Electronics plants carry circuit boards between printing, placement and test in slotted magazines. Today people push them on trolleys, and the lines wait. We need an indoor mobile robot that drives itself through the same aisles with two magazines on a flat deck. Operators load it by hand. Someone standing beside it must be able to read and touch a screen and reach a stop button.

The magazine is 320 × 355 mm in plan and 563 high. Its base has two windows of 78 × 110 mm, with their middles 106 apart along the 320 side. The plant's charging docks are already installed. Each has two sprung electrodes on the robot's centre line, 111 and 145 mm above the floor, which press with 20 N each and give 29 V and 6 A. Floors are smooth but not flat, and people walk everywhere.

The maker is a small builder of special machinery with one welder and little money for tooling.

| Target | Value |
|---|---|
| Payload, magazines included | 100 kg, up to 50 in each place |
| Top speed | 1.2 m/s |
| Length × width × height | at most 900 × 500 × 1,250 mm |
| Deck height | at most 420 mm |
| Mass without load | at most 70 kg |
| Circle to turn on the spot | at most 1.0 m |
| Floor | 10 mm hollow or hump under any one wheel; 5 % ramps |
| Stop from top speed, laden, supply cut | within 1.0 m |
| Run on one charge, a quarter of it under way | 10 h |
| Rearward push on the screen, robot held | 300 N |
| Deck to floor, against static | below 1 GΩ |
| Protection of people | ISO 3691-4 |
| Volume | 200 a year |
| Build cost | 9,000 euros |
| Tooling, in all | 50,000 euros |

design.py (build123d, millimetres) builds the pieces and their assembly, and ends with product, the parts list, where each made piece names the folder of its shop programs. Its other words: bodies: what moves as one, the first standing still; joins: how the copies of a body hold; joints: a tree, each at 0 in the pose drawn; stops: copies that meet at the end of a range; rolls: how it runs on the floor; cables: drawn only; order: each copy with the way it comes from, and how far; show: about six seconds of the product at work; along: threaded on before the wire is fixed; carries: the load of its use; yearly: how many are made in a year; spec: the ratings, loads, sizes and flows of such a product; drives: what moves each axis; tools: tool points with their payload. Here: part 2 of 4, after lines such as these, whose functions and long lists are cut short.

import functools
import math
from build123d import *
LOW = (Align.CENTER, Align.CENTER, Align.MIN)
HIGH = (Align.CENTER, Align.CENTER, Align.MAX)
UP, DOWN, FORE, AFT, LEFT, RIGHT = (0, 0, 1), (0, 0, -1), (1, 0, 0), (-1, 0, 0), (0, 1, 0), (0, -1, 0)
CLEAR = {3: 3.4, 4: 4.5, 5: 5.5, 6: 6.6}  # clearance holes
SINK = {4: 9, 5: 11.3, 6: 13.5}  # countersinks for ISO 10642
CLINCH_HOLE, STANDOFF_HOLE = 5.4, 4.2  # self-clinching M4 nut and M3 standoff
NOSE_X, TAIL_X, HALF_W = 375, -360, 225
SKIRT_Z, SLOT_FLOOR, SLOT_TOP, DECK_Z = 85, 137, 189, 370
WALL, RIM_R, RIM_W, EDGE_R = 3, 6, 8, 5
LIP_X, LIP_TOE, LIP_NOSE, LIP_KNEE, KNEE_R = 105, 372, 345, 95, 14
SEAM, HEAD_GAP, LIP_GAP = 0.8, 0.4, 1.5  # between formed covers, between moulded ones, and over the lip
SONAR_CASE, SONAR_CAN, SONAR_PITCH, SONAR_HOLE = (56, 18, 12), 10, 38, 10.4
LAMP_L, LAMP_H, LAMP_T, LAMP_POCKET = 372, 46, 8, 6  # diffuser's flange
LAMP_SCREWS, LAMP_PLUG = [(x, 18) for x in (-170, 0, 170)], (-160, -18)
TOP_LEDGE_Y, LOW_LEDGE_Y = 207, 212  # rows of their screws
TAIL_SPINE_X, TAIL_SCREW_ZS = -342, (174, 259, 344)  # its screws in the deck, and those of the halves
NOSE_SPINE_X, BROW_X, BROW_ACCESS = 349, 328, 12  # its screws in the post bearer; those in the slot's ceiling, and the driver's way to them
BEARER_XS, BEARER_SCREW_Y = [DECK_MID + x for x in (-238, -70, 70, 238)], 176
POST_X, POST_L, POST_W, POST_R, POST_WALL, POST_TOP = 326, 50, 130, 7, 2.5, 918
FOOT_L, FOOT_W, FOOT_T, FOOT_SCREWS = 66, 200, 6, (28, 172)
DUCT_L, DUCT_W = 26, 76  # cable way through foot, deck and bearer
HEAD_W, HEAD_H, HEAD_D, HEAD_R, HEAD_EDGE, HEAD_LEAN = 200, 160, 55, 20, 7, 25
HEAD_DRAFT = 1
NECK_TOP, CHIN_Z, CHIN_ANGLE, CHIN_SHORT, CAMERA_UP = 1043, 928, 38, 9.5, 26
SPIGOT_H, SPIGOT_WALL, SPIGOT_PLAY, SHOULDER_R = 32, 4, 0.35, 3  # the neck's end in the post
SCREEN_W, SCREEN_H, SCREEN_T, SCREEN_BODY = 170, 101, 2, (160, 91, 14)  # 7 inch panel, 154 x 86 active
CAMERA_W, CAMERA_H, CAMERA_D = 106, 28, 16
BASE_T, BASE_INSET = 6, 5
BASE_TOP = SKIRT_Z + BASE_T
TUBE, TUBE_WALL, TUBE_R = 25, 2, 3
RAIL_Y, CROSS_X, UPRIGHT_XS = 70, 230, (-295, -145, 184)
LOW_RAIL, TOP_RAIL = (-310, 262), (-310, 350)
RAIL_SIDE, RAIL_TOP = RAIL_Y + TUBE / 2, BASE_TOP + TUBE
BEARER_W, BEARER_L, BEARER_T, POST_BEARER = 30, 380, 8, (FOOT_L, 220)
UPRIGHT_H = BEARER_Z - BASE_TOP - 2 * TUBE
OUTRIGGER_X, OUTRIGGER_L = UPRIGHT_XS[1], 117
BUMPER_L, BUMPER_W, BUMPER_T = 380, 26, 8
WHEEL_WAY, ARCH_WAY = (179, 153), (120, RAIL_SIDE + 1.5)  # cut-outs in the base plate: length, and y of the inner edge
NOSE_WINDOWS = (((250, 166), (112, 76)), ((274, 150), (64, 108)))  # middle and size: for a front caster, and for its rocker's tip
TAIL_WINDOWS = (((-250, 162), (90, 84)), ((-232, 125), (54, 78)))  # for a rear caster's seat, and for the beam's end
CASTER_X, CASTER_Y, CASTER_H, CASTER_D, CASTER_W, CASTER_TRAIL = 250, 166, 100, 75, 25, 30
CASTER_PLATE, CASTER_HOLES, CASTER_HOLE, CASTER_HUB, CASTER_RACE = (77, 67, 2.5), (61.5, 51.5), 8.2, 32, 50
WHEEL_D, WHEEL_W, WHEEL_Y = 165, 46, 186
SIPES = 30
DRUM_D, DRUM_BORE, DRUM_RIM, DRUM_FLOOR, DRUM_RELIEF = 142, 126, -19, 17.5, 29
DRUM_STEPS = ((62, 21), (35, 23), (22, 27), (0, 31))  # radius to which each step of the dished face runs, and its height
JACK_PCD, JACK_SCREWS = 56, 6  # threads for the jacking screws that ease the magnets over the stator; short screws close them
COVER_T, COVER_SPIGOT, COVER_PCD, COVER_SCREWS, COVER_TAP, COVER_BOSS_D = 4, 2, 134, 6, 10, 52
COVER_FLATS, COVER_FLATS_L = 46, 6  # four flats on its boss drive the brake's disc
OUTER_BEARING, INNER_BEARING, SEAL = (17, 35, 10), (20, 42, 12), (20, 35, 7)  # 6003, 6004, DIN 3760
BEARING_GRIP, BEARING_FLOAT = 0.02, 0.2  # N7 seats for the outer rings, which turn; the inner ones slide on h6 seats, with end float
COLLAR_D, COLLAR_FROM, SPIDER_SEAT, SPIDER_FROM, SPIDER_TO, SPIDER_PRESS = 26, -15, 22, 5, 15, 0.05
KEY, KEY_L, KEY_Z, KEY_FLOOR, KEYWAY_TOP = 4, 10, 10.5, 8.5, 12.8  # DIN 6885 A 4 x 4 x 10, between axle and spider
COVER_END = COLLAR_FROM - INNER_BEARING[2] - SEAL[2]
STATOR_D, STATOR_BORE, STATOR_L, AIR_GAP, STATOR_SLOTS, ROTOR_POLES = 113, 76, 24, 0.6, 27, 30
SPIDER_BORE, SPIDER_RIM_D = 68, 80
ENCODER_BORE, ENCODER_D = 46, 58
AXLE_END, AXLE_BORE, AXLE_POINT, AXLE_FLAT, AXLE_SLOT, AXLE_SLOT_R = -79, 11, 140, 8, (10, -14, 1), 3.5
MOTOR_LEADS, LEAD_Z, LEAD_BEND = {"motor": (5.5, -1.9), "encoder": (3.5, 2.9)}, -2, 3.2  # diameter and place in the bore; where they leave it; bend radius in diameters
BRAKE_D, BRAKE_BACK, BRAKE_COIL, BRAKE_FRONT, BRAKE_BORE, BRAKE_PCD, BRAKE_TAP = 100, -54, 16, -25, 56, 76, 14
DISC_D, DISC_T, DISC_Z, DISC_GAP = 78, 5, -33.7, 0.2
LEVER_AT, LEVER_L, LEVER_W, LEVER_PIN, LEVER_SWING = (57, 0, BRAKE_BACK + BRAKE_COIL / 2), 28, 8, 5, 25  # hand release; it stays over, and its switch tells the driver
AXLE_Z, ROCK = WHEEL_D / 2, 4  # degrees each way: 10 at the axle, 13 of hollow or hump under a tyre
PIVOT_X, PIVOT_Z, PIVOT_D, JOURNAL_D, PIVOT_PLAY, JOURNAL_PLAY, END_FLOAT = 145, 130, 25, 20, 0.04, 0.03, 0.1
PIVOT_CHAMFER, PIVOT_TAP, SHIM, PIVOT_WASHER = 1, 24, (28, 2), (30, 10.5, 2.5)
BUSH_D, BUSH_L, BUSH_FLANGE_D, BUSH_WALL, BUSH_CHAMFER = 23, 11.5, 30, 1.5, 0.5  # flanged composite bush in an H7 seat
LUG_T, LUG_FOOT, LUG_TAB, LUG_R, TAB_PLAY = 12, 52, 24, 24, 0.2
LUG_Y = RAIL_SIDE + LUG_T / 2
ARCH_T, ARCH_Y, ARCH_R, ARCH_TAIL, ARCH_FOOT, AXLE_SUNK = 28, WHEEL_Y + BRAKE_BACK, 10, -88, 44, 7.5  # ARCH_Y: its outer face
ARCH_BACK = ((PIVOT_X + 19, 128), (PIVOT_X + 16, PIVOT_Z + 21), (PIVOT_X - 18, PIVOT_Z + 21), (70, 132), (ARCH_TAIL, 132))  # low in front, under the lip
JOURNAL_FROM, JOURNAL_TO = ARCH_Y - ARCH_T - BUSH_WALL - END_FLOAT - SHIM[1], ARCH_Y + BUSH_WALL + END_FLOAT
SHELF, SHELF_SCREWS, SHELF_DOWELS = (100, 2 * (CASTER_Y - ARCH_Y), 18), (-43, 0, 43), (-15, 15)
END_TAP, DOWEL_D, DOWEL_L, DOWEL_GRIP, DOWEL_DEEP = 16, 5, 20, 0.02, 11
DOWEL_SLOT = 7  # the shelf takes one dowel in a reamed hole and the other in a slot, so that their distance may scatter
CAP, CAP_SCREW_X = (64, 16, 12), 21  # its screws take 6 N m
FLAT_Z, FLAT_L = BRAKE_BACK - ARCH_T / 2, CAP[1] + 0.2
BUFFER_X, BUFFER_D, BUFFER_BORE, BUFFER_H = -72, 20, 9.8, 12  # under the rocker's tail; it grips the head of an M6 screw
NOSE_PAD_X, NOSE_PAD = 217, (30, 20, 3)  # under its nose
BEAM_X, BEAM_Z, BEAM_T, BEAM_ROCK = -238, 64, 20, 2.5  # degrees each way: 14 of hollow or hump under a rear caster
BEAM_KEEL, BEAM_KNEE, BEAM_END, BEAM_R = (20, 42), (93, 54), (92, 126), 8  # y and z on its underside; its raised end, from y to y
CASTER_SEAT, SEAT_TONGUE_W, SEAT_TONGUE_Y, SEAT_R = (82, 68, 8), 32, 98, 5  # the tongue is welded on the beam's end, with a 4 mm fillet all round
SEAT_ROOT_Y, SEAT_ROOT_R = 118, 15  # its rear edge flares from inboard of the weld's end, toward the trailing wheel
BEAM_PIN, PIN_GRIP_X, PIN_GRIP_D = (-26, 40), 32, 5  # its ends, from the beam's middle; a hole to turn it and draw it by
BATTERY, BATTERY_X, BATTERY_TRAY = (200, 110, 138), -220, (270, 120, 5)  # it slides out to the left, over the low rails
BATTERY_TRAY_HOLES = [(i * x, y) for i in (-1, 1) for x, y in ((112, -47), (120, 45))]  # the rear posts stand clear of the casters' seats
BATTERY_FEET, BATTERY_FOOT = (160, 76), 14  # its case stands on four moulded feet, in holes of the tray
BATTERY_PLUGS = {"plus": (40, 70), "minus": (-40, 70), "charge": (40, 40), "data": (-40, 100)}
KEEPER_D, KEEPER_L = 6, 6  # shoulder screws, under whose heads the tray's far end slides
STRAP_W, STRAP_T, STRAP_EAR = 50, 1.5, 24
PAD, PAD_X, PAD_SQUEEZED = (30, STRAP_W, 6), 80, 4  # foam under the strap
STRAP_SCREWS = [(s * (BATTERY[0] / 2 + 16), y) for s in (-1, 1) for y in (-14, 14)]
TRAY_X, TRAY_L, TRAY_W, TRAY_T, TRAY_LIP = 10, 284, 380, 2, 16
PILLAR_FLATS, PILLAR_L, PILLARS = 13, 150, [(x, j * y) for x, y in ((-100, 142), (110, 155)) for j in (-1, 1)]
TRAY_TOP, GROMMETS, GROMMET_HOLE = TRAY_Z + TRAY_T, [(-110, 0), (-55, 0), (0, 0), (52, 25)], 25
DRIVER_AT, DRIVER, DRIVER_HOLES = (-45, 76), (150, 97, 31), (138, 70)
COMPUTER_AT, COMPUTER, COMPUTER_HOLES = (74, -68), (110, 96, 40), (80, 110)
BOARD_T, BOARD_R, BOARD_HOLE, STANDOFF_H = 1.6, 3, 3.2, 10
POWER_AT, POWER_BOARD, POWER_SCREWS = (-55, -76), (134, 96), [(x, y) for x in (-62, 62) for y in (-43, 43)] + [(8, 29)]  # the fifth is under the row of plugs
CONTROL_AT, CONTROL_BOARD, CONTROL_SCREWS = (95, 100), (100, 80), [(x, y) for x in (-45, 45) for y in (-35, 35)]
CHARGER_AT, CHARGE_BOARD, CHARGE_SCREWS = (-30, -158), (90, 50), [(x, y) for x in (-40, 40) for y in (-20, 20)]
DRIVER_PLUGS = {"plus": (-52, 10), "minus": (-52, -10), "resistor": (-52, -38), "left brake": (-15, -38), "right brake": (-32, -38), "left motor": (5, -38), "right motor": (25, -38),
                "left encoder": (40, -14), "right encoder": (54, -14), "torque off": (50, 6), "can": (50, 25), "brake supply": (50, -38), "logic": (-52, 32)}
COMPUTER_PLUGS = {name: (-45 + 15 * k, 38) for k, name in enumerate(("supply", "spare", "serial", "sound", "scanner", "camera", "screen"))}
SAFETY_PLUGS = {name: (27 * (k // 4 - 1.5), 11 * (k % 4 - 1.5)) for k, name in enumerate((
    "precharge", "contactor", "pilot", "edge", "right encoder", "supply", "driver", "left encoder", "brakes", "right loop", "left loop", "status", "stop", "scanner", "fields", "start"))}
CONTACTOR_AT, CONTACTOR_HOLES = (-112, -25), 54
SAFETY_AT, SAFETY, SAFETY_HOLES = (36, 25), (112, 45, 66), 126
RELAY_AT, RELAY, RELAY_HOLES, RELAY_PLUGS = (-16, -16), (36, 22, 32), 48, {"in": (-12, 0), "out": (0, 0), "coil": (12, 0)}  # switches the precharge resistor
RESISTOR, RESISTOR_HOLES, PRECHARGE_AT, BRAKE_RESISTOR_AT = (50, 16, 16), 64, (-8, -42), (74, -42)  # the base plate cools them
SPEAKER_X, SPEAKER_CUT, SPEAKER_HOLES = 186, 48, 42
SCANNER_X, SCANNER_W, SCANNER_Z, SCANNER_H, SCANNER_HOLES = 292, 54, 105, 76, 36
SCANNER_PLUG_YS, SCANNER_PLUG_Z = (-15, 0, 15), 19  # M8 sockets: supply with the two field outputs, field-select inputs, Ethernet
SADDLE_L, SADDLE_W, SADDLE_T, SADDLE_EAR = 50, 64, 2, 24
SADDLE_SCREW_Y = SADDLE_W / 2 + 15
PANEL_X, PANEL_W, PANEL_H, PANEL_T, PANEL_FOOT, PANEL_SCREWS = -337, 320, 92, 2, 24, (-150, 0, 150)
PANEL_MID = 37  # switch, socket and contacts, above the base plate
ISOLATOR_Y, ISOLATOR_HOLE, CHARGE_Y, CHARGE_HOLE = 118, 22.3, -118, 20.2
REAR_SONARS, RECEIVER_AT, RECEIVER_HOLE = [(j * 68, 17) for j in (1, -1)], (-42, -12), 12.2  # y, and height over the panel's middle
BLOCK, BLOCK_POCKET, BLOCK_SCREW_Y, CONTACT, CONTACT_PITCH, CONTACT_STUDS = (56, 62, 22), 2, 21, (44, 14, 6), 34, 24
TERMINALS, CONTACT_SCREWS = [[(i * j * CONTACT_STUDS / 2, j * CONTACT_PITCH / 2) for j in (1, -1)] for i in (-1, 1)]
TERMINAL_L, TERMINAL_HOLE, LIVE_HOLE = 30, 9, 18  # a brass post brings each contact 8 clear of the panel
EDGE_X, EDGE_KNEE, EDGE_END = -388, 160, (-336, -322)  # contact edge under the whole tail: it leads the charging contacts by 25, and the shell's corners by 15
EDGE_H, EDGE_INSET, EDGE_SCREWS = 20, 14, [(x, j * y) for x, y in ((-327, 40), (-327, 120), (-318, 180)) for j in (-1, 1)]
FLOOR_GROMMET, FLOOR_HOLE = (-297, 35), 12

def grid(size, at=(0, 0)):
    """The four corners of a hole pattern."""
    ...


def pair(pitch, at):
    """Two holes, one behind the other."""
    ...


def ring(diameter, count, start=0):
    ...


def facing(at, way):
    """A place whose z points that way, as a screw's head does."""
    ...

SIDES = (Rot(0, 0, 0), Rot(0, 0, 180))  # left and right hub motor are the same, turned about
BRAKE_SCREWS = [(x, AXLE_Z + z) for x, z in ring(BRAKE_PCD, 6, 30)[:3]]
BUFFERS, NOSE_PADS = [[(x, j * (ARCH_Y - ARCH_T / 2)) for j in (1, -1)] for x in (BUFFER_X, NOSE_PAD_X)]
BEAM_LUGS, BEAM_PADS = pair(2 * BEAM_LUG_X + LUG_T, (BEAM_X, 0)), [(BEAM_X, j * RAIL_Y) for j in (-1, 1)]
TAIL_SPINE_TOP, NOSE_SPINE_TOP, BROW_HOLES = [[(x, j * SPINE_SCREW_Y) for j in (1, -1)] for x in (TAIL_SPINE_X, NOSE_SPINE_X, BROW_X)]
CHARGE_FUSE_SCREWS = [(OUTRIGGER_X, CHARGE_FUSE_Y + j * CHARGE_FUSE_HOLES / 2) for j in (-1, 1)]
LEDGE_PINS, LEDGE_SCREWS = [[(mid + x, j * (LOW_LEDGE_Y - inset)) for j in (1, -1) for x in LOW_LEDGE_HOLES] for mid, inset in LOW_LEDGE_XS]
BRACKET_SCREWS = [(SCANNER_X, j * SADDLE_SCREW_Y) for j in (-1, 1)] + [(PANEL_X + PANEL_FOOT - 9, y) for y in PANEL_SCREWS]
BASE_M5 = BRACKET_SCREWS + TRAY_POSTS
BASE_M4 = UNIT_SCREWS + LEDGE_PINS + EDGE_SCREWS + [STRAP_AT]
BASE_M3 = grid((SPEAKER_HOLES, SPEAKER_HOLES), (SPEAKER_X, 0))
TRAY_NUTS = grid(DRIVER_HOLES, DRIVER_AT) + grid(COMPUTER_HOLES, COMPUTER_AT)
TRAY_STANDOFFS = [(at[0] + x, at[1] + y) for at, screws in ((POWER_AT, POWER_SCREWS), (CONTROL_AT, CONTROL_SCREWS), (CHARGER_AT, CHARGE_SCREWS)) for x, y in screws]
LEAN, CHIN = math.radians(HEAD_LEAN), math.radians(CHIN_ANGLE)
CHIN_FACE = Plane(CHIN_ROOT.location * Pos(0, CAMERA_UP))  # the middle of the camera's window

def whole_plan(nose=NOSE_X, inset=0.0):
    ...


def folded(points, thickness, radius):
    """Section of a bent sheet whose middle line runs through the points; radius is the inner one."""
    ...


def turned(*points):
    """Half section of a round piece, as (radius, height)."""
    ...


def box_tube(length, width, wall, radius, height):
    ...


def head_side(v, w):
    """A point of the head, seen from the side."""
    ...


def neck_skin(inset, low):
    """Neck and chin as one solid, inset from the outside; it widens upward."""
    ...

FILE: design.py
def neck_saddle():
    """All that lies above the neck's rim: it follows the head's back and floor, and both its ends are blunt."""
    floor = -HEAD_H / 2 - HEAD_GAP
    top, tip = head_side((NECK_TOP - head_side(0, -HEAD_D)[1]) / math.cos(LEAN), -HEAD_D), head_side(floor, -CHIN_SHORT)
    with BuildPart() as saddle:
        with BuildSketch(Plane.XZ) as outline:
            Polygon((top[0] - 80, top[1]), top, head_side(floor, -HEAD_D), tip, (tip[0] + 0.5, tip[1] - 4), (tip[0] + 120, tip[1] - 4), (tip[0] + 120, top[1] + 60), (top[0] - 80, top[1] + 60), align=None)
            fillet(outline.vertices().sort_by(Axis.Y)[0], HEAD_EDGE)
        extrude(amount=POST_W, both=True)
    return saddle.part


def camera_window():
    with BuildSketch() as window:
        RectangleRounded(CAMERA_W + 0.6, CAMERA_H + 0.6, 4.3)
    return window.sketch


def make_neck():
    """Built in the robot's coordinates."""
    inset = POST_WALL + SPIGOT_PLAY
    with BuildPart() as neck:
        add(neck_skin(0, POST_TOP))
        add(neck_skin(WALL, POST_TOP + WALL), mode=Mode.SUBTRACT)
        fillet(neck.edges(Select.LAST).group_by(Axis.Z)[0], SHOULDER_R)
        with BuildSketch(Plane((POST_X, 0, POST_TOP))):
            RectangleRounded(POST_L - 2 * inset, POST_W - 2 * inset, POST_R)
        extrude(amount=-SPIGOT_H, taper=HEAD_DRAFT)
        chamfer(neck.edges().group_by(Axis.Z)[0], 0.6)
        with BuildSketch(Plane((POST_X, 0, POST_TOP + WALL))):
            RectangleRounded(POST_L - 2 * (inset + SPIGOT_WALL), POST_W - 2 * (inset + SPIGOT_WALL), POST_R - SPIGOT_WALL)
        extrude(amount=-SPIGOT_H - WALL, taper=HEAD_DRAFT, mode=Mode.SUBTRACT)
        add(neck_saddle(), mode=Mode.SUBTRACT)
        extrude(CHIN_FACE * camera_window(), amount=WALL + 0.5, both=True, mode=Mode.SUBTRACT)
    return neck.part


# ================================================================ welded frame

def make_base_plate():
    with BuildPart() as plate:
        with BuildSketch() as outline:
            add(whole_plan(LIP_TOE - 3, BASE_INSET))
            for length, y in (WHEEL_WAY, ARCH_WAY):  # ways for the wheel, and for its brake, rocker and cables
                with Locations(*[side * Pos(0, y) for side in SIDES]):
                    Rectangle(length, HALF_W, align=(Align.CENTER, Align.MIN), mode=Mode.SUBTRACT)
            fillet(outline.vertices().filter_by(lambda v: abs(v.X) < WHEEL_D), 5)
            for (x, y), size in NOSE_WINDOWS + TAIL_WINDOWS:
                with Locations((x, y), (x, -y)):
                    Rectangle(*size, mode=Mode.SUBTRACT)
            fillet(outline.vertices().filter_by(lambda v: PIVOT_X < abs(v.X) < POST_X and RAIL_SIDE < abs(v.Y) < TOP_LEDGE_Y), 6)
            with Locations(*[(PIVOT_X, j * LUG_Y) for j in (-1, 1)], *[Location(at, 90) for at in BEAM_LUGS]):
                Rectangle(LUG_TAB + 2 * TAB_PLAY, LUG_T + 2 * TAB_PLAY, mode=Mode.SUBTRACT)
            with Locations((SPEAKER_X, 0)):
                Circle(SPEAKER_CUT / 2, mode=Mode.SUBTRACT)
        extrude(amount=BASE_T)
        for d, spots in ((FLOOR_HOLE + 0.2, [FLOOR_GROMMET]), (BROW_ACCESS, BROW_HOLES), (CLEAR[6], PILLARS), (CLEAR[4], LEDGE_SCREWS), (6, BUFFERS), (5, BASE_M5), (4, BASE_M4), (3, BASE_M3)):
            with Locations(*spots):
                Hole(d / 2)
    return plate.part


def lug_side(height):
    """About its bore, which lies that far from the base plate."""
    foot, tab = -height, 1 - BASE_T - height
    half = [(LUG_TAB / 2, tab), (LUG_TAB / 2, foot), (LUG_FOOT / 2, foot), (LUG_R - 2, LUG_R)]
    with BuildSketch() as side:
        Polygon(*half, *[(-x, y) for x, y in half[::-1]], align=None)
        fillet(side.vertices().group_by(Axis.Y)[-1], 14)
    return side.sketch


def make_pivot_lug(drilled=True):
    """The origin lies on the pivot, y is up. Its tab stands in the base plate, and its side lies on a low rail."""
    with BuildPart() as lug:
        extrude(lug_side(PIVOT_Z - BASE_TOP), amount=LUG_T / 2, both=True)
        if drilled:
            Hole(PIVOT_D / 2)
            with Locations(facing((0, LUG_R, 0), LEFT)):
                Hole(CLEAR[6] / 2, LUG_R)
    return lug.part


def make_beam_lug(drilled=True):
    """The origin lies on the pin, y is down, and the face on z = 0 looks at the beam. Its tab stands in the base plate."""
    with BuildPart() as lug:
        extrude(lug_side(SKIRT_Z - BEAM_Z), amount=LUG_T, dir=DOWN)
        if drilled:
            CounterSinkHole(BUSH_D / 2, BUSH_D / 2 + BUSH_CHAMFER, counter_sink_angle=90)
    return lug.part


def frame_tube(length):
    return box_tube(TUBE, TUBE, TUBE_WALL, TUBE_R, length)


def make_low_rail():
    return frame_tube(LOW_RAIL[1] - LOW_RAIL[0])


def make_cross_rail():
    return frame_tube(2 * RAIL_Y - TUBE)


def outrigger_holes():
    """In its top wall; the left one's take the charge fuse."""
    return [(0, -TUBE / 2, y - RAIL_SIDE) for _, y in CHARGE_FUSE_SCREWS]


def make_outrigger():
    with BuildPart() as outrigger:
        add(frame_tube(OUTRIGGER_L))
        with Locations(*[facing(at, RIGHT) for at in outrigger_holes()]):
            Hole(2, TUBE_WALL + 1)  # M4
    return outrigger.part


def make_bumper_bar():
    """It backs the lip along the base plate's front edge."""
    with BuildPart() as bar:
        with BuildSketch():
            add(whole_plan(LIP_TOE - 3, BASE_INSET))
            add(whole_plan(LIP_TOE - 3, BASE_INSET + BUMPER_W), mode=Mode.SUBTRACT)
            Rectangle(2 * NOSE_X, BUMPER_L, align=(Align.MIN, Align.CENTER), mode=Mode.INTERSECT)
        extrude(amount=BUMPER_T)
    return bar.part


def make_upright():
    return frame_tube(UPRIGHT_H)


def make_top_rail():
    return frame_tube(TOP_RAIL[1] - TOP_RAIL[0])


def make_deck_bearer():
    with BuildPart() as bearer:
        with BuildSketch():
            RectangleRounded(BEARER_W, BEARER_L, 5)
        extrude(amount=BEARER_T)
        with GridLocations(0, 2 * BEARER_SCREW_Y, 1, 2):
            Hole(3)  # M6
    return bearer.part


def make_post_bearer():
    with BuildPart() as bearer:
        with BuildSketch():
            RectangleRounded(*POST_BEARER, 8)
            RectangleRounded(DUCT_L, DUCT_W, 10, mode=Mode.SUBTRACT)
        extrude(amount=BEARER_T)
        with GridLocations(*FOOT_SCREWS, 2, 2):
            Hole(3)  # M6
        with Locations(*[(x - POST_X, y, BEARER_T) for x, y in NOSE_SPINE_TOP]):
            CounterSinkHole(CLEAR[4] / 2, SINK[4] / 2, counter_sink_angle=90)
    return bearer.part


# ================================================================ casters, bought; the plate's top lies on z = 0

def make_caster_plate():
    with BuildPart() as plate:
        with BuildSketch():
            RectangleRounded(*CASTER_PLATE[:2], 6)
            with GridLocations(*CASTER_HOLES, 2, 2):
                Circle(CASTER_HOLE / 2, mode=Mode.SUBTRACT)
        extrude(amount=-CASTER_PLATE[2])
        revolve(turned((0, -1), (23, -1), (23, -2.5), (18, -6.5), (5, -6.5), (5, -13.6), (7.5, -13.6), (5, -16), (0, -16)), Axis.Z)  # upper race and king pin
    return plate.part


def make_caster_fork():
    top, axle, sheet = -11.5, (-CASTER_TRAIL, CASTER_D / 2 - CASTER_H), 2.5
    with BuildPart() as fork:
        with BuildSketch(Plane.YZ):  # a crown and two legs
            with Locations((0, top - CASTER_H)):
                RectangleRounded(CASTER_HUB + 2 * sheet, 2 * CASTER_H, 5)
                RectangleRounded(CASTER_HUB, 2 * (CASTER_H - sheet), 3, mode=Mode.SUBTRACT)
        extrude(amount=CASTER_D, both=True)
        with BuildSketch(Plane.XZ):
            Polygon((-CASTER_RACE / 2, top), (axle[0] - 10, axle[1]), (axle[0] + 6, axle[1] - 8), (CASTER_RACE / 2, top - 14), (CASTER_RACE / 2, top), align=None)
            with Locations(axle):
                Circle(10)
        extrude(amount=CASTER_D, both=True, mode=Mode.INTERSECT)
        with Locations((0, 0, top)):  # lower race
            Cone(CASTER_RACE / 2, 23, 4.9, align=LOW)
            Cylinder(5.1, 20, mode=Mode.SUBTRACT)
        with BuildSketch(Plane.XZ):  # axle bolt, its domed head and its nut
            with Locations(axle):
                Circle(4)
        extrude(amount=CASTER_HUB / 2 + sheet, both=True)
        with BuildSketch(Plane.XZ.offset(CASTER_HUB / 2 + sheet)):
            with Locations(axle):
                Circle(7)
        extrude(amount=4)
        fillet(fork.edges(Select.LAST).sort_by(Axis.Y)[0], 3.5)
        with BuildSketch(Plane.XZ.offset(-CASTER_HUB / 2 - sheet)):
            with Locations(axle):
                RegularPolygon(6.5, 6, major_radius=False)
        extrude(amount=-4)
    return fork.part


def make_caster_wheel():
    rim, half, hub = CASTER_D / 2 - 6, CASTER_W / 2, CASTER_HUB / 2 - 0.2
    side = [(4.1, hub), (9, hub), (11, half - 1), (22, half - 2), (23, half - 5), (rim - 5, half - 5), (rim - 4, half), (rim, half)]
    with BuildPart() as wheel:
        revolve(turned(*side, *[(r, -z) for r, z in side[::-1]]), Axis.Z)
    return wheel.part


def make_caster_tread():
    with BuildPart() as tread:
        Cylinder(CASTER_D / 2, CASTER_W)
        fillet(tread.edges().filter_by(GeomType.CIRCLE), 4.5)
        Cylinder(CASTER_D / 2 - 6, CASTER_W, mode=Mode.SUBTRACT)
    return tread.part


# ================================================================ hub motor; z runs outward along the axle, +y is down

def drum_face():
    """The dished outer face, from the rim to the axis; the two outer steps rise at 45 degrees, the two inner ones more steeply."""
    line, r, z = [(DRUM_D / 2, DRUM_STEPS[0][1] - 1)], DRUM_D / 2, DRUM_STEPS[0][1] - 1
    for to, height in DRUM_STEPS:
        line += [(r - min(height - z, 2), height), (to, height)]
        r, z = to, height
    return line


def drum_bore():
    """The inside, from the rim to the axis: magnet seat, bearing seat, and a relief for the inner ring."""
    r, seat, floor = DRUM_BORE / 2, (OUTER_BEARING[1] - BEARING_GRIP) / 2, DRUM_FLOOR + OUTER_BEARING[2]
    return [(r + 0.5, DRUM_RIM), (r, DRUM_RIM + 0.5), (r, STATOR_L / 2), (r - 3, STATOR_L / 2), (r - 3, DRUM_FLOOR), (seat + 0.5, DRUM_FLOOR), (seat, DRUM_FLOOR + 0.5),
            (seat, floor), (DRUM_RELIEF / 2, floor), (DRUM_RELIEF / 2, floor + 1), (0, floor + 1)]


def make_hub_drum():
    with BuildPart() as drum:
        revolve(turned((DRUM_D / 2 - 0.5, DRUM_RIM), (DRUM_D / 2, DRUM_RIM + 0.5), *drum_face(), *drum_bore()[::-1]), Axis.Z)
        with Locations(*[facing((x, y, DRUM_RIM), DOWN) for x, y in ring(COVER_PCD, COVER_SCREWS)]):
            Hole(2, COVER_TAP)  # M4
        with Locations(*ring(JACK_PCD, JACK_SCREWS)):
            Hole(2)  # M4
    return drum.part


def cover_lines():
    """The cover's inner side, outer side and bore."""
    rim, spigot, boss, pilot = DRUM_D / 2 - 0.5, DRUM_BORE / 2 - 0.03, COVER_BOSS_D / 2, ENCODER_BORE / 2 - 0.03
    face, back, seat, lip, shoulder = DRUM_RIM + COVER_SPIGOT, DRUM_RIM - COVER_T, (INNER_BEARING[1] - BEARING_GRIP) / 2, SEAL[1] / 2, COLLAR_FROM - INNER_BEARING[2]
    inner = [(pilot - 0.3, COLLAR_FROM), (pilot, COLLAR_FROM - 0.3), (pilot, face), (spigot - 0.5, face), (spigot, face - 0.5), (spigot, DRUM_RIM), (rim, DRUM_RIM)]
    outer = [(rim, back + 0.5), (rim - 0.5, back), (boss, back), (boss, COVER_END + 1), (boss - 1, COVER_END)]
    bore = [(lip + 0.5, COVER_END), (lip, COVER_END + 0.5), (lip, shoulder), (seat, shoulder), (seat, COLLAR_FROM - 0.5), (seat + 0.5, COLLAR_FROM)]
    return inner, outer, bore


def make_hub_cover():
    with BuildPart() as cover:
        revolve(turned(*sum(cover_lines(), [])), Axis.Z)
        with Locations(*ring(COVER_PCD, COVER_SCREWS)):
            Hole(CLEAR[4] / 2)
        with BuildSketch(Plane.XY.offset(COVER_END)):
            Circle(COVER_BOSS_D / 2 + 1)
            Rectangle(COVER_FLATS, COVER_FLATS, mode=Mode.SUBTRACT)
        extrude(amount=COVER_FLATS_L, mode=Mode.SUBTRACT)
    return cover.part


def axle_line():
    """From the outer end to the inner one."""
    a, b, c, d = OUTER_BEARING[0] / 2, (SPIDER_SEAT + SPIDER_PRESS) / 2, COLLAR_D / 2, INNER_BEARING[0] / 2
    tip, shoulder = DRUM_FLOOR + OUTER_BEARING[2] - 0.5, DRUM_FLOOR - BEARING_FLOAT
    return [(a - 0.8, tip), (a, tip - 0.8), (a, shoulder), (b - 0.5, shoulder), (b, shoulder - 1.5), (b, SPIDER_FROM), (c, SPIDER_FROM),
            (c, COLLAR_FROM), (d, COLLAR_FROM), (d, AXLE_END + 2), (d - 1, AXLE_END)]

def cable_way():
    """The axle's bore, and the slot by which the cables leave it."""
    width, z0, z1 = AXLE_SLOT
    with BuildPart() as way:
        revolve(turned((0, AXLE_END), (AXLE_BORE / 2, AXLE_END), (AXLE_BORE / 2, z1), (0, z1 + AXLE_BORE / 2 / math.tan(math.radians(AXLE_POINT / 2)))), Axis.Z)
        with BuildSketch(Plane.XZ):
            with Locations((0, (z0 + z1) / 2)):
                RectangleRounded(width, z1 - z0, AXLE_SLOT_R)
        extrude(amount=COLLAR_D / 2 + 1)
    return way.part


def make_axle():
    line = axle_line()
    with BuildPart() as axle:
        revolve(turned((0, line[0][1]), *line, (0, AXLE_END)), Axis.Z)
        add(cable_way(), mode=Mode.SUBTRACT)
        with BuildSketch(Plane((0, KEY_FLOOR, KEY_Z), UP, LEFT)):
            SlotOverall(KEY_L, KEY)
        extrude(amount=KEY, mode=Mode.SUBTRACT)
        with Locations((0, AXLE_FLAT, FLAT_Z)):  # the cap bears on this flat, between its shoulders
            Box(COLLAR_D, 10, FLAT_L, align=(Align.CENTER, Align.MIN, Align.CENTER), mode=Mode.SUBTRACT)
    return axle.part


def make_stator_key():
    with BuildPart() as key:
        with BuildSketch():
            SlotOverall(KEY_L, KEY)
        extrude(amount=KEY)
    return key.part


def make_cable_potting():
    """Poured round the two cables: it seals the bore, grips them, and keeps them off the steel."""
    with BuildPart() as potting:
        add(cable_way())
        for d, x in MOTOR_LEADS.values():
            with BuildLine() as run:
                FilletPolyline((x, 0, AXLE_END - 1), (x, 0, LEAD_Z), (x, -COLLAR_D, LEAD_Z), radius=LEAD_BEND * d)
            with BuildSketch(Plane((x, 0, AXLE_END - 1))):
                Circle(d / 2 + 0.05)
            sweep(path=run.line, mode=Mode.SUBTRACT)
    return potting.part


def spider_lines():
    """Outside and inside, each from the open end."""
    seat, room, bore, z = STATOR_BORE / 2 - 0.02, SPIDER_BORE / 2, SPIDER_SEAT / 2, STATOR_L / 2
    return ([(seat - 0.5, -z), (seat, 0.5 - z), (seat, z), (SPIDER_RIM_D / 2, z), (SPIDER_RIM_D / 2, SPIDER_TO)],
            [(room + 0.5, -z), (room, 0.5 - z), (room, SPIDER_FROM), (bore + 0.6, SPIDER_FROM), (bore, SPIDER_FROM + 0.6), (bore, SPIDER_TO)])


def make_stator_spider():
    outside, inside = spider_lines()
    with BuildPart() as spider:
        revolve(turned(*outside, *inside[::-1]), Axis.Z)
        Box(KEYWAY_TOP, KEY, 3 * SPIDER_TO, align=(Align.MIN, Align.CENTER, Align.CENTER), mode=Mode.SUBTRACT)
    return spider.part


def make_tyre():
    r, half = WHEEL_D / 2, WHEEL_W / 2
    with BuildPart() as tyre:
        with BuildSketch(Plane.XZ) as section:
            Polygon((DRUM_D / 2, half - 2), (DRUM_D / 2 + 2, half), (r, half), (r, -half), (DRUM_D / 2 + 2, -half), (DRUM_D / 2, 2 - half), align=None)
            fillet(section.vertices().group_by(Axis.X)[-1], 8)
        revolve(axis=Axis.Z)
        for way, start in ((1, 0), (-1, 180 / SIPES)):  # staggered sipes in both shoulders
            with BuildSketch(Plane.XY.offset(way * 5)):
                with PolarLocations(r, SIPES, start):
                    Rectangle(4, 2.5)
            extrude(amount=way * half, mode=Mode.SUBTRACT)
    return tyre.part


def tube(outer, inner, length):
    with BuildPart() as sleeve:
        Cylinder(outer / 2, length, align=LOW)
        Hole(inner / 2)
    return sleeve.part


def make_stator():
    with BuildPart() as stack:
        with BuildSketch():
            Circle(STATOR_D / 2)
            Circle(STATOR_D / 2 - 2, mode=Mode.SUBTRACT)
            with PolarLocations(STATOR_D / 2, STATOR_SLOTS, 180 / STATOR_SLOTS):
                Rectangle(6, 2, mode=Mode.SUBTRACT)
            with PolarLocations(STATOR_D / 2 - 8, STATOR_SLOTS):
                Rectangle(14, 5)
            Circle(STATOR_BORE / 2 + 5)
            Circle(STATOR_BORE / 2, mode=Mode.SUBTRACT)
        extrude(amount=STATOR_L / 2, both=True)
    return stack.part


def make_windings():
    """One coil on each tooth."""
    with BuildPart() as coil:
        with BuildSketch(Plane.YZ.offset(STATOR_BORE / 2 + 5.2)):
            Rectangle(9.6, STATOR_L + 7)
            Rectangle(5, STATOR_L, mode=Mode.SUBTRACT)
        extrude(amount=10.8)
    with BuildPart() as windings:
        with PolarLocations(0, STATOR_SLOTS):
            add(coil.part)
    return windings.part


def make_magnet_ring():
    r = STATOR_D / 2 + AIR_GAP
    with BuildPart() as rotor:
        with BuildSketch():
            Circle(DRUM_BORE / 2 - 0.03)
            Circle(r, mode=Mode.SUBTRACT)
            with PolarLocations(r, ROTOR_POLES):
                Rectangle(5.6, 1.2, mode=Mode.SUBTRACT)  # between the magnets
        extrude(amount=STATOR_L / 2, both=True)
    return rotor.part


def make_encoder_ring():
    return tube(ENCODER_D, ENCODER_BORE, 3)


def make_encoder_reader():
    """A round board on the spider's web, with the reading head, the Hall inputs and the terminals of the phases."""
    with BuildPart() as reader:
        add(tube(SPIDER_BORE - 0.2, COLLAR_D + 4, BOARD_T))
        with Locations((0, (ENCODER_BORE + ENCODER_D) / 4, 0)):
            Box(14, 7, SPIDER_FROM - BOARD_T - (DRUM_RIM + COVER_SPIGOT + 3) - 0.8, align=HIGH)
        with Locations((0, -24, 0)):
            Box(22, 8, 11, align=HIGH)
    return reader.part


def bearing_ring(outer, inner, width):
    with BuildPart() as race:
        add(tube(outer, inner, width))
        chamfer(race.edges().filter_by(GeomType.CIRCLE), 0.3)
    return race.part


def inner_ring(bore, outer, width):
    return bearing_ring(bore + 0.32 * (outer - bore), bore, width)


def outer_ring(bore, outer, width):
    return bearing_ring(outer, bore + 0.32 * (outer - bore) + 0.4, width)


def make_shaft_seal():
    r, h, w = SEAL[0] / 2, (SEAL[1] - SEAL[0]) / 2, SEAL[2]
    case = [(0.93, 0), (1, 0.1), (1, 0.9), (0.93, 1), (0.76, 1), (0.72, 0.95), (0.72, 0.28)]
    lip = [(0.3, 0.28), (0.25, 0.42), (0.36, 0.6), (0.36, 0.88), (0.23, 0.95), (0, 0.72), (0.205, 0.28), (0.22, 0)]
    with BuildPart() as seal:
        revolve(turned(*[(r + a * h, b * w) for a, b in case], *[(r + a * w, b * w) for a, b in lip]), Axis.Z)
    return seal.part


def make_brake_body():
    """Coil, armature, three spacers and the counter plate; the fork for the lever lies along +x, the lead opposite."""
    x, _, z = LEVER_AT
    with BuildPart() as body:
        with Locations((0, 0, BRAKE_BACK)):
            Cylinder(BRAKE_D / 2, BRAKE_FRONT - BRAKE_BACK, align=LOW)
        chamfer(body.edges().filter_by(GeomType.CIRCLE), 0.5)
        with BuildSketch(Plane.XY.offset(DISC_Z - DISC_GAP)):
            Circle(BRAKE_D / 2)
            with PolarLocations(BRAKE_D / 2 - 5.5, 3, 60):
                Circle(4, mode=Mode.SUBTRACT)
        extrude(amount=DISC_T + 2 * DISC_GAP, mode=Mode.SUBTRACT)
        with Locations((x - 2, 0, z)):
            with GridLocations(0, LEVER_W + 4.4, 1, 2):
                Box(14, 4, 12)
        with Locations(facing(LEVER_AT, LEFT)):
            Cylinder(LEVER_PIN / 2, LEVER_W + 4)
        with Locations(facing((-BRAKE_D / 2, 0, z), AFT)):
            Cylinder(4.5, 10)
        with Locations((0, 0, BRAKE_BACK + BRAKE_COIL)):
            Cylinder(BRAKE_BORE / 2, BRAKE_COIL, align=LOW, mode=Mode.SUBTRACT)
        Hole(INNER_BEARING[0] / 2 + 0.03)  # pilot on the axle
        with Locations(*[facing((u, v, BRAKE_BACK), DOWN) for u, v in ring(BRAKE_PCD, 6)]):
            Hole(2.5, BRAKE_TAP)  # M5
    return body.part


def make_brake_disc():
    with BuildPart() as disc:
        with BuildSketch(Plane.XY.offset(DISC_Z)):
            Circle(DISC_D / 2)
            RectangleRounded(COVER_FLATS + 0.1, COVER_FLATS + 0.1, 8, mode=Mode.SUBTRACT)
        extrude(amount=DISC_T)
    return disc.part


def make_brake_lever():
    x, _, z = LEVER_AT
    with BuildPart() as lever:
        with BuildSketch(Plane.XZ):
            with Locations((x + LEVER_L / 2, z)):
                SlotCenterToCenter(LEVER_L, 9)
            with Locations((x, z)):
                Circle(LEVER_PIN / 2 + 0.05, mode=Mode.SUBTRACT)
        extrude(amount=LEVER_W / 2, both=True)
    return lever.part


# ================================================================ suspension

def stop_height(x):
    """Height of the rocker's underside that meets the buffer at x after a full swing."""
    swing = math.radians(ROCK)
    return round(PIVOT_Z + (BASE_TOP + BUFFER_H - PIVOT_Z) * math.cos(swing) + (abs(x - PIVOT_X) + BUFFER_D / 2) * math.sin(swing), 1)


def arch_side():
    tail, foot, end = stop_height(BUFFER_X), AXLE_Z - AXLE_SUNK, CASTER_X + SHELF[0] / 2
    under = [(ARCH_TAIL, tail), (-ARCH_FOOT - 8, tail), (-ARCH_FOOT, foot), (ARCH_FOOT, foot), (ARCH_FOOT + 12, CASTER_H), (end, CASTER_H)]
    with BuildSketch() as side:
        Polygon(*under, (end, CASTER_H + SHELF[2]), *ARCH_BACK, align=None)
        fillet(side.vertices().filter_by(lambda v: ARCH_TAIL < v.X < end and v.Y > foot), ARCH_R)
        with Locations((0, foot)):  # saddle for the axle
            SlotCenterToCenter(2 * AXLE_SUNK, INNER_BEARING[0] + 0.04, rotation=90, mode=Mode.SUBTRACT)
    return side.sketch


def shelf_row(xs):
    return [(CASTER_X + x, CASTER_H + SHELF[2] / 2) for x in xs]


def make_carrier_arch():
    """The rocker, seen from the side in the robot's x and z. All the holes in its flat faces go through, so it serves both sides."""
    with BuildPart() as arch:
        extrude(arch_side(), amount=ARCH_T)
        with Locations(facing((PIVOT_X, PIVOT_Z, 0), DOWN), facing((PIVOT_X, PIVOT_Z, ARCH_T), UP)):
            CounterSinkHole(BUSH_D / 2, BUSH_D / 2 + BUSH_CHAMFER, counter_sink_angle=90)
        for d, spots in ((CLEAR[5], BRAKE_SCREWS), (CLEAR[6], shelf_row(SHELF_SCREWS)), (DOWEL_D - DOWEL_GRIP, shelf_row(SHELF_DOWELS))):
            with Locations(*spots):
                Hole(d / 2)
        with Locations(*[facing((i * CAP_SCREW_X, AXLE_Z - AXLE_SUNK, ARCH_T / 2), RIGHT) for i in (-1, 1)]):
            Hole(3, END_TAP)  # M6
    return arch.part


def make_caster_shelf():
    """The origin lies on the caster's plate; the edge at -y meets the rocker."""
    with BuildPart() as shelf:
        Box(*SHELF, align=LOW)
        with GridLocations(*CASTER_HOLES, 2, 2):
            Hole(4)  # M8
        for d, depth, xs in ((6, END_TAP, SHELF_SCREWS), (DOWEL_D, DOWEL_DEEP, SHELF_DOWELS[:1])):
            with Locations(*[facing((x, -SHELF[1] / 2, SHELF[2] / 2), RIGHT) for x in xs]):
                Hole(d / 2, depth)
        with BuildSketch(Plane((SHELF_DOWELS[1], -SHELF[1] / 2, SHELF[2] / 2), FORE, RIGHT)):
            SlotOverall(DOWEL_SLOT, DOWEL_D)
        extrude(amount=-DOWEL_DEEP, mode=Mode.SUBTRACT)
    return shelf.part


def make_axle_cap():
    with BuildPart() as cap:
        Box(*CAP, align=HIGH)
        with GridLocations(2 * CAP_SCREW_X, 0, 2, 1):
            Hole(CLEAR[6] / 2)
    return cap.part


def pivot_line(stock=0.0):
    """One end of the shaft, from its tip inward; stock is left on the journal."""
    journal, body = (JOURNAL_D - JOURNAL_PLAY) / 2, (PIVOT_D - PIVOT_PLAY) / 2
    return [(journal - PIVOT_CHAMFER, JOURNAL_TO), (journal + stock, JOURNAL_TO - PIVOT_CHAMFER - stock), (journal + stock, JOURNAL_FROM), (body - 0.5, JOURNAL_FROM), (body, JOURNAL_FROM - 0.5)]


def make_pivot_shaft():
    """One shaft carries both rockers, so that the wheels run parallel."""
    with BuildPart() as shaft:
        revolve(turned((0, JOURNAL_TO), *pivot_line(), *[(r, -z) for r, z in pivot_line()[::-1]], (0, -JOURNAL_TO)), Axis.Z)
        with Locations(facing((0, 0, JOURNAL_TO), UP), facing((0, 0, -JOURNAL_TO), DOWN)):
            Hole(5, PIVOT_TAP)  # M10
        with Locations(*[facing((0, 0, j * LUG_Y), LEFT) for j in (-1, 1)]):
            Hole(3)  # M6
    return shaft.part


def make_pivot_bush():
    """Its flange stands on z = 0."""
    bore, seat, end = JOURNAL_D / 2, BUSH_D / 2, BUSH_WALL - BUSH_L
    with BuildPart() as bush:
        revolve(turned((bore, end), (seat - 0.2, end), (seat, end + 0.6), (seat, 0), (BUSH_FLANGE_D / 2, 0), (BUSH_FLANGE_D / 2, BUSH_WALL), (bore + 0.8, BUSH_WALL), (bore, BUSH_WALL - 0.8)), Axis.Z)
    return bush.part


def make_caster_beam(drilled=True):
    """Seen from the front, in the robot's y and z. Its back slopes so that it lands flat on a pad, and its ends rise at 45 degrees, clear of the swivelling casters."""
    swing, (inner, outer) = math.radians(BEAM_ROCK), BEAM_END
    ridge = SKIRT_Z - NOSE_PAD[2]
    half = [BEAM_KEEL, BEAM_KNEE, (outer, BEAM_KNEE[1] + outer - BEAM_KNEE[0]), (outer, CASTER_H), (inner, CASTER_H), (inner, ridge - inner * math.tan(swing))]
    with BuildPart() as beam:
        with BuildSketch() as side:
            Polygon(*half, (0, ridge), *[(-y, z) for y, z in half[::-1]], align=None)
            fillet(side.vertices().filter_by(lambda v: abs(v.X) > RAIL_Y and v.Y < BASE_TOP), BEAM_R)
        extrude(amount=BEAM_T / 2, both=True)
        if drilled:
            with Locations((0, BEAM_Z, BEAM_T / 2)):
                CounterSinkHole(JOURNAL_D / 2, JOURNAL_D / 2 + BUSH_CHAMFER, counter_sink_angle=90)
            with Locations(facing((0, BEAM_KEEL[1], 0), RIGHT)):
                Hole(CLEAR[6] / 2, BEAM_Z - BEAM_KEEL[1])
    return beam.part


def make_caster_seat():
    """The origin lies on the left caster's plate; turned over, it serves the right one."""
    x, y = CASTER_SEAT[0] / 2, CASTER_SEAT[1] / 2
    heel, toe = pair(SEAT_TONGUE_W, (BEAM_X + CASTER_X, SEAT_TONGUE_Y - CASTER_Y))
    root = (heel[0], SEAT_ROOT_Y - CASTER_Y)
    with BuildPart() as seat:
        with BuildSketch() as plan:
            Polygon((x, -y), (x, y), (-x, y), (-x, -y), root, heel, toe, align=None)
            fillet(plan.vertices().sort_by_distance(root)[1:], SEAT_R)
            fillet(plan.vertices().sort_by_distance(root)[0], SEAT_ROOT_R)
        extrude(amount=CASTER_SEAT[2])
        with GridLocations(*CASTER_HOLES, 2, 2):
            Hole(4)  # M8
    return seat.part


def beam_pin_line(stock=0.0):
    """From its front end to its rear one; stock is left for grinding."""
    r, (rear, front) = (JOURNAL_D - JOURNAL_PLAY) / 2, BEAM_PIN
    return [(r - PIVOT_CHAMFER, front), (r + stock, front - PIVOT_CHAMFER - stock), (r + stock, rear + PIVOT_CHAMFER + stock), (r - PIVOT_CHAMFER, rear)]


def make_beam_pin():
    """A cross screw draws it tight in the beam, and it turns in the lugs' bushes."""
    with BuildPart() as pin:
        revolve(turned((0, BEAM_PIN[1]), *beam_pin_line(), (0, BEAM_PIN[0])), Axis.Z)
        for d, z in ((6, 0), (PIN_GRIP_D, PIN_GRIP_X)):  # M6, and the plain hole in line with it
            with Locations(facing((0, 0, z), LEFT)):
                Hole(d / 2)
    return pin.part


def make_buffer():
    return tube(BUFFER_D, BUFFER_BORE, BUFFER_H)


def make_nose_pad():
    with BuildPart() as pad:
        with BuildSketch():
            RectangleRounded(*NOSE_PAD[:2], 2)
        extrude(amount=NOSE_PAD[2])
    return pad.part


# ================================================================ brackets and boards

def hat_line(width, height, thickness, ear):
    """Middle line of a strap that stands on z = 0 over a room of that width and height."""
    x, low, high = (width + thickness) / 2, thickness / 2, height + thickness / 2
    return [(-width / 2 - ear, low), (-x, low), (-x, high), (x, high), (x, low), (width / 2 + ear, low)]


def strap_line():
    return hat_line(BATTERY[0] + 1.5, BATTERY[2] + PAD_SQUEEZED, STRAP_T, STRAP_EAR - 1)


def make_battery_strap():
    with BuildPart() as strap:
        extrude(Plane.XZ * folded(strap_line(), STRAP_T, STRAP_T), amount=STRAP_W / 2, both=True)
        with Locations(*STRAP_SCREWS):
            Hole(CLEAR[4] / 2)
    return strap.part


def make_battery_tray():
    """Screwed down at its near end; at its far end, +x, two flared slots slide under the keepers."""
    near, far = BATTERY_TRAY_HOLES[:2], BATTERY_TRAY_HOLES[2:]
    with BuildPart() as tray:
        with BuildSketch():
            RectangleRounded(*BATTERY_TRAY[:2], 4)
            with Locations(*[(x + 15, y) for x, y in far]):
                SlotCenterToCenter(30, KEEPER_D + 0.6, mode=Mode.SUBTRACT)
            with Locations(*[(BATTERY_TRAY[0] / 2, y) for _, y in far]):
                Rectangle(11, 11, rotation=45, mode=Mode.SUBTRACT)
        extrude(amount=-BATTERY_TRAY[2])
        for d, spots in ((CLEAR[5], near), (4, STRAP_SCREWS), (BATTERY_FOOT + 1, grid(BATTERY_FEET))):
            with Locations(*spots):
                Hole(d / 2)
    return tray.part


def make_battery_pad():
    """At its free thickness."""
    with BuildPart() as pad:
        Box(*PAD, align=HIGH)
    return pad.part


def saddle_line():
    return hat_line(SADDLE_W - 2 * SADDLE_T, SCANNER_Z - BASE_TOP - SADDLE_T, SADDLE_T, SADDLE_EAR)


def make_scanner_saddle():
    with BuildPart() as saddle:
        extrude(Plane.XZ * folded(saddle_line(), SADDLE_T, SADDLE_T), amount=SADDLE_L / 2, both=True)
        for d, pitch in ((5, 2 * SADDLE_SCREW_Y), (4, SCANNER_HOLES)):
            with GridLocations(pitch, 0, 2, 1):
                Hole(CLEAR[d] / 2)
    return saddle.part


def make_pillar():
    with BuildPart() as pillar:
        with BuildSketch():
            RegularPolygon(PILLAR_FLATS / 2, 6, major_radius=False)
        extrude(amount=PILLAR_L)
        with Locations(facing((0, 0, 0), DOWN), facing((0, 0, PILLAR_L), UP)):
            Hole(3, END_TAP)  # M6
    return pillar.part


def tray_line():
    x, z = (TRAY_L - TRAY_T) / 2, TRAY_T / 2
    return [(-x, TRAY_T - TRAY_LIP), (-x, z), (x, z), (x, TRAY_T - TRAY_LIP)]


def make_tray():
    with BuildPart() as tray:
        extrude(Plane.XZ * folded(tray_line(), TRAY_T, TRAY_T), amount=TRAY_W / 2, both=True)
        for d, spots in ((CLEAR[6], PILLARS), (CLINCH_HOLE, TRAY_NUTS), (STANDOFF_HOLE, TRAY_STANDOFFS), (GROMMET_HOLE + 0.2, GROMMETS)):
            with Locations(*[(x - TRAY_X, y) for x, y in spots]):
                Hole(d / 2)
    return tray.part


def panel_line():
    return [(PANEL_T / 2, PANEL_H), (PANEL_T / 2, PANEL_T / 2), (PANEL_FOOT, PANEL_T / 2)]


def make_rear_panel():
    with BuildPart() as panel:
        extrude(Plane.XZ * folded(panel_line(), PANEL_T, PANEL_T), amount=PANEL_W / 2, both=True)
        with Locations(*[(PANEL_FOOT - 9, y) for y in PANEL_SCREWS]):
            Hole(CLEAR[5] / 2)
        holes = [(ISOLATOR_HOLE, [(ISOLATOR_Y, 0)]), (CHARGE_HOLE, [(CHARGE_Y, 0)]), (RECEIVER_HOLE, [RECEIVER_AT]), (CLEAR[4], pair(2 * BLOCK_SCREW_Y, (0, 0)) + [(0, TAIL_SCREW_ZS[0] - BASE_TOP - PANEL_MID)]),
                 (LIVE_HOLE, TERMINALS + CONTACT_SCREWS), (SONAR_HOLE, [spot for at in REAR_SONARS for spot in pair(SONAR_PITCH, at)])]
        for d, spots in holes:
            with Locations(*[facing((0, y, PANEL_MID + z), AFT) for y, z in spots]):
                Hole(d / 2, PANEL_T)
    return panel.part


def make_contact_block():
    """Insulates the two charging contacts from the rear panel; z points out of the robot."""
    with BuildPart() as block:
        with BuildSketch():
            RectangleRounded(*BLOCK[:2], 5)
        extrude(amount=BLOCK[2])
        with BuildSketch(Plane.XY.offset(BLOCK[2])):
            with GridLocations(0, CONTACT_PITCH, 1, 2):
                RectangleRounded(CONTACT[0] + 0.4, CONTACT[1] + 0.4, 3.2)
        extrude(amount=-BLOCK_POCKET, mode=Mode.SUBTRACT)
        for d, spots in ((TERMINAL_HOLE, TERMINALS), (CLEAR[4], CONTACT_SCREWS)):
            with Locations(*spots):
                Hole(d / 2)
        with GridLocations(2 * BLOCK_SCREW_Y, 0, 2, 1):
            Hole(2)  # M4
    return block.part


def make_charging_contact():
    with BuildPart() as contact:
        with BuildSketch():
            RectangleRounded(*CONTACT[:2], 3)
        extrude(amount=CONTACT[2])
        with GridLocations(CONTACT_STUDS, 0, 2, 1):
            Hole(2)  # M4
    return contact.part


def bare_board(size, holes):
    with BuildPart() as board:
        with BuildSketch():
            RectangleRounded(*size, BOARD_R)
            with Locations(*holes):
                Circle(BOARD_HOLE / 2, mode=Mode.SUBTRACT)
        extrude(amount=BOARD_T)
    return board.part


def make_power_board():
    return bare_board(POWER_BOARD, POWER_SCREWS)


def make_control_board():
    return bare_board(CONTROL_BOARD, CONTROL_SCREWS)


def make_charge_board():
    return bare_board(CHARGE_BOARD, CHARGE_SCREWS)


def make_light_board():
    return bare_board((LAMP_L, LAMP_H), LAMP_SCREWS)


# ================================================================ bought units

def make_battery():
    with BuildPart() as pack:
        Box(*BATTERY, align=LOW)
        fillet(pack.edges(), 4)
        with GridLocations(*BATTERY_FEET, 2, 2):
            Cylinder(BATTERY_FOOT / 2, 4, align=HIGH)
        with Locations(*[(-BATTERY[0] / 2, y, z) for y, z in BATTERY_PLUGS.values()]):  # four sockets, each keyed differently
            Box(16, 16, 16)
    return pack.part


def eared_box(size, ears, holes):
    """A case on a flange with holes for M4 screws."""
    with BuildPart() as case:
        Box(*size, align=LOW)
        fillet(case.edges().filter_by(Axis.Z), 3)
        with BuildSketch():
            RectangleRounded(*ears, 3)
            with Locations(*holes):
                Circle(CLEAR[4] / 2, mode=Mode.SUBTRACT)
        extrude(amount=3)
    return case.part


def make_motor_driver():
    with BuildPart() as driver:
        add(eared_box((DRIVER[0] - 24, *DRIVER[1:]), DRIVER[:2], grid(DRIVER_HOLES)))
        with Locations((-8, 10, DRIVER[2])):  # cooling fins
            with GridLocations(8, 0, 8, 1):
                Box(4, 64, 16, mode=Mode.SUBTRACT)
        with Locations(*[(x, y, DRIVER[2]) for x, y in DRIVER_PLUGS.values()]):
            Box(12, 12, 6, align=LOW)
    return driver.part


def make_computer():
    with BuildPart() as computer:
        add(eared_box(COMPUTER, (COMPUTER[0] - 10, COMPUTER[1] + 26), grid(COMPUTER_HOLES)))
        with Locations((0, -12, COMPUTER[2])):  # cooling fins
            with GridLocations(8, 0, 12, 1):
                Box(4, 76, 20, mode=Mode.SUBTRACT)
        with Locations(*[(x, y, COMPUTER[2]) for x, y in COMPUTER_PLUGS.values()]):
            Box(11, 14, 3, align=LOW)
    return computer.part


def make_aerial():
    with BuildPart() as aerial:
        revolve(turned((0, 0), (4, 0), (4, 10), (5, 11), (5, 24), (3.5, 62), (2, 64), (0, 64)), Axis.Z)
    return aerial.part


def fuse_holder(size, holes, studs):
    with BuildPart() as holder:
        add(eared_box(size, (holes + 12, size[1] - 4), pair(holes, (0, 0))))
        with Locations((0, 0, size[2])):
            Box(20, size[1] / 2, 7, align=LOW)  # the fuse
            with GridLocations(studs, 0, 2, 1):
                Cylinder(4.5, 7, align=LOW)
    return holder.part


def make_contactor():
    with BuildPart() as contactor:
        add(eared_box((30, 30, 8), (CONTACTOR_HOLES + 12, 22), pair(CONTACTOR_HOLES, (0, 0))))
        revolve(turned((0, 0), (20, 0), (20, 48), (18, 50), (0, 50)), Axis.Z)
        with Locations((-10, 0, 50), (10, 0, 50), (0, -12, 50)):  # two studs, and the socket of coil and mirror contact
            Cylinder(4.5, 7, align=LOW)
    return contactor.part


def make_safety_relay():
    with BuildPart() as relay:
        add(eared_box(SAFETY, (SAFETY_HOLES + 12, 20), pair(SAFETY_HOLES, (0, 0))))
        with Locations(*[(x, y, SAFETY[2]) for x, y in SAFETY_PLUGS.values()]):
            Box(20, 8, 8, align=LOW)  # coded plug-in terminals
    return relay.part


def make_precharge_relay():
    with BuildPart() as relay:
        add(eared_box(RELAY, (RELAY_HOLES + 12, 16), pair(RELAY_HOLES, (0, 0))))
        with Locations(*[(x, y, RELAY[2]) for x, y in RELAY_PLUGS.values()]):
            Box(9, 14, 6, align=LOW)  # the contact's two terminals, and the socket of coil and mirror contact
    return relay.part


def make_resistor():
    """Aluminium-clad; both leads leave its top."""
    return eared_box(RESISTOR, (RESISTOR_HOLES + 12, RESISTOR[1] + 4), pair(RESISTOR_HOLES, (0, 0)))


def make_safety_edge():
    """Skinned foam over a contact strip, on an aluminium angle that follows the tail under the base plate."""
    half = [(EDGE_X, EDGE_KNEE), *[(x, HALF_W) for x in EDGE_END]]
    with BuildPart() as edge:
        with BuildSketch(Plane.XY.offset(-1)) as plan:
            Polygon(*half[::-1], *[(x, -y) for x, y in half], align=None)
            fillet(plan.vertices().group_by(Axis.X)[0], 30)
        extrude(amount=-EDGE_H)
        fillet(edge.edges().filter_by(Plane.XY).filter_by(lambda e: e.center().X < EDGE_END[0]), EDGE_H / 2 - 2)
        for side in (1, -1):  # its ends draw up under the skirt's corners
            split(bisect_by=Plane((0, side * HALF_W, -1 - EDGE_H / 2), FORE, (0, -side * EDGE_H / 2, HALF_W - EDGE_KNEE)))
        extrude(whole_plan(inset=EDGE_INSET), amount=2 * EDGE_H, dir=DOWN, mode=Mode.SUBTRACT)
        with BuildSketch():  # the angle's flange
            add(whole_plan(inset=EDGE_INSET - 2))
            split(bisect_by=Plane.YZ.offset(EDGE_SCREWS[-1][0] + 7), keep=Keep.BOTTOM)
        extrude(amount=2, dir=DOWN)
        with Locations(*EDGE_SCREWS):
            Hole(CLEAR[4] / 2)
        with Locations(*BRACKET_SCREWS[2:]):  # room for the tips of the rear panel's screws
            Hole(4)
    return edge.part


def make_dock_receiver():
    """Its shoulder lies behind the panel, on z = 0."""
    with BuildPart() as receiver:
        revolve(turned((0, 10), (5.5, 10), (6, 9.5), (6, 0), (8, 0), (8, -4), (6, -4), (6, -24), (0, -24)), Axis.Z)
    return receiver.part


def make_speaker():
    """Its flange lies under the base plate, and it sounds downward."""
    with BuildPart() as speaker:
        with BuildSketch():
            RectangleRounded(SPEAKER_HOLES + 10, SPEAKER_HOLES + 10, 5)
            with GridLocations(SPEAKER_HOLES, SPEAKER_HOLES, 2, 2):
                Circle(CLEAR[3] / 2, mode=Mode.SUBTRACT)
        extrude(amount=-1)
        revolve(turned((0, 0), (23, 0), (21, 18), (20, 18), (20, 32), (0, 32)), Axis.Z)
        revolve(turned((0, -1), (21.5, -1), (9, 14), (0, 11)), Axis.Z, mode=Mode.SUBTRACT)  # the cone
    return speaker.part

def make_scanner():
    with BuildPart() as scanner:
        Box(SCANNER_W, SCANNER_W, 46, align=LOW)
        fillet(scanner.edges().filter_by(Axis.Z), 5)
        revolve(turned((0, 46), (23, 46), (23, 50), (25.5, SCANNER_H - 5), (24, SCANNER_H), (0, SCANNER_H)), Axis.Z)  # the hood that the beam passes
        with Locations(*[facing((0, j * SCANNER_HOLES / 2, 0), DOWN) for j in (-1, 1)]):
            Hole(2, 9)
        with Locations(*[facing((-SCANNER_W / 2, y, SCANNER_PLUG_Z), AFT) for y in SCANNER_PLUG_YS]):
            Cylinder(5, 8, align=LOW)
    return scanner.part


def make_sonar():
    """Its case is stuck on by its face, z = 0."""
    with BuildPart() as sonar:
        Box(*SONAR_CASE, align=HIGH)
        fillet(sonar.edges().filter_by(Axis.Z), 2)
        with GridLocations(SONAR_PITCH, 0, 2, 1):
            Cylinder(SONAR_CAN / 2, SONAR_CAN, align=LOW)
    return sonar.part


def make_depth_camera():
    with BuildPart() as camera:
        with BuildSketch():
            RectangleRounded(CAMERA_W, CAMERA_H, 4)
        extrude(amount=-CAMERA_D)
        with BuildSketch(Plane.XY.offset(-WALL)):  # its flange is taped behind the chin
            RectangleRounded(CAMERA_W + 5, CAMERA_H + 5, 6.5)
        extrude(amount=-1.5)
    return camera.part


def make_screen():
    with BuildPart() as screen:
        with BuildSketch():
            RectangleRounded(SCREEN_W, SCREEN_H, 3)
        extrude(amount=-SCREEN_T)
        Box(*SCREEN_BODY, align=HIGH)
        Box(154, 86, 2, mode=Mode.SUBTRACT)
        with Locations((0, 20, -SCREEN_BODY[2])):  # sockets, supply and video
            Box(40, 16, 12, align=HIGH)
    return screen.part


def make_touch_glass():
    with BuildPart() as glass:
        Box(154, 86, 1, align=HIGH)
    return glass.part


def make_stop_body():
    with BuildPart() as body:
        revolve(turned((0, 0), (6.7, 0), (6.7, 5), (9, 5), (10, 4), (10, 0), (8, 0), (8, -9.5), (0, -9.5)), Axis.Z)
        with Locations((0, 0, -9.5)):  # two contact blocks with their tabs
            Box(11, 11, 18.5, align=HIGH)
        with Locations((0, 0, -28)):
            with GridLocations(6, 7, 2, 2):
                Box(2.8, 0.5, 6, align=HIGH)
    return body.part


def make_stop_head():
    with BuildPart() as head:
        with Locations((0, 0, 10)):
            Cylinder(14, 14, align=LOW)
        fillet(head.edges().sort_by(Axis.Z)[-1], 5)
        fillet(head.edges().sort_by(Axis.Z)[0], 1.5)
        with Locations((0, 0, 4)):
            Cylinder(6.6, 7, align=LOW)
    return head.part


def make_start_body():
    with BuildPart() as body:
        revolve(turned((0, -3), (6.1, -3), (6.1, 6), (8.2, 6), (9, 5.2), (9, 0), (8, 0), (8, -15), (7, -15), (7, -26), (0, -26)), Axis.Z)
        with Locations((0, 0, -26)):
            with GridLocations(4, 0, 3, 1):
                Box(0.5, 2.8, 7, align=HIGH)
    return body.part


def make_start_button():
    with BuildPart() as button:
        with Locations((0, 0, -0.5)):
            Cylinder(6, 14.5, align=LOW)
        fillet(button.edges().sort_by(Axis.Z)[-1], 4)
    return button.part


def panel_nut(thread, flats, height, z=0):
    with BuildPart() as nut:
        with BuildSketch(Plane.XY.offset(z)):
            RegularPolygon(flats / 2, 6, major_radius=False)
            Circle(thread / 2 + 0.04, mode=Mode.SUBTRACT)
        extrude(amount=height)
    return nut.part


def gx_socket(thread, pins, flange, front, back):
    """Its flange lies behind the panel, on z = 0; the plug comes from +z."""
    r = thread / 2
    with BuildPart() as socket:
        revolve(turned((0, 1), (r - 1.4, 1), (r - 1.4, front), (r, front), (r, 0), (flange / 2, 0), (flange / 2, -2.5), (r, -2.5), (r, -back), (0, -back)), Axis.Z)
        with Locations((0, r - 1.4, 1)):  # slot for the plug's key
            Box(2.2, 1.2, front, align=LOW, mode=Mode.SUBTRACT)
        with Locations((0, 0, -back - 4.5)):
            with PolarLocations(r / 2, pins, 45):
                Cylinder(0.75, back + front + 2, align=LOW)
    return socket.part
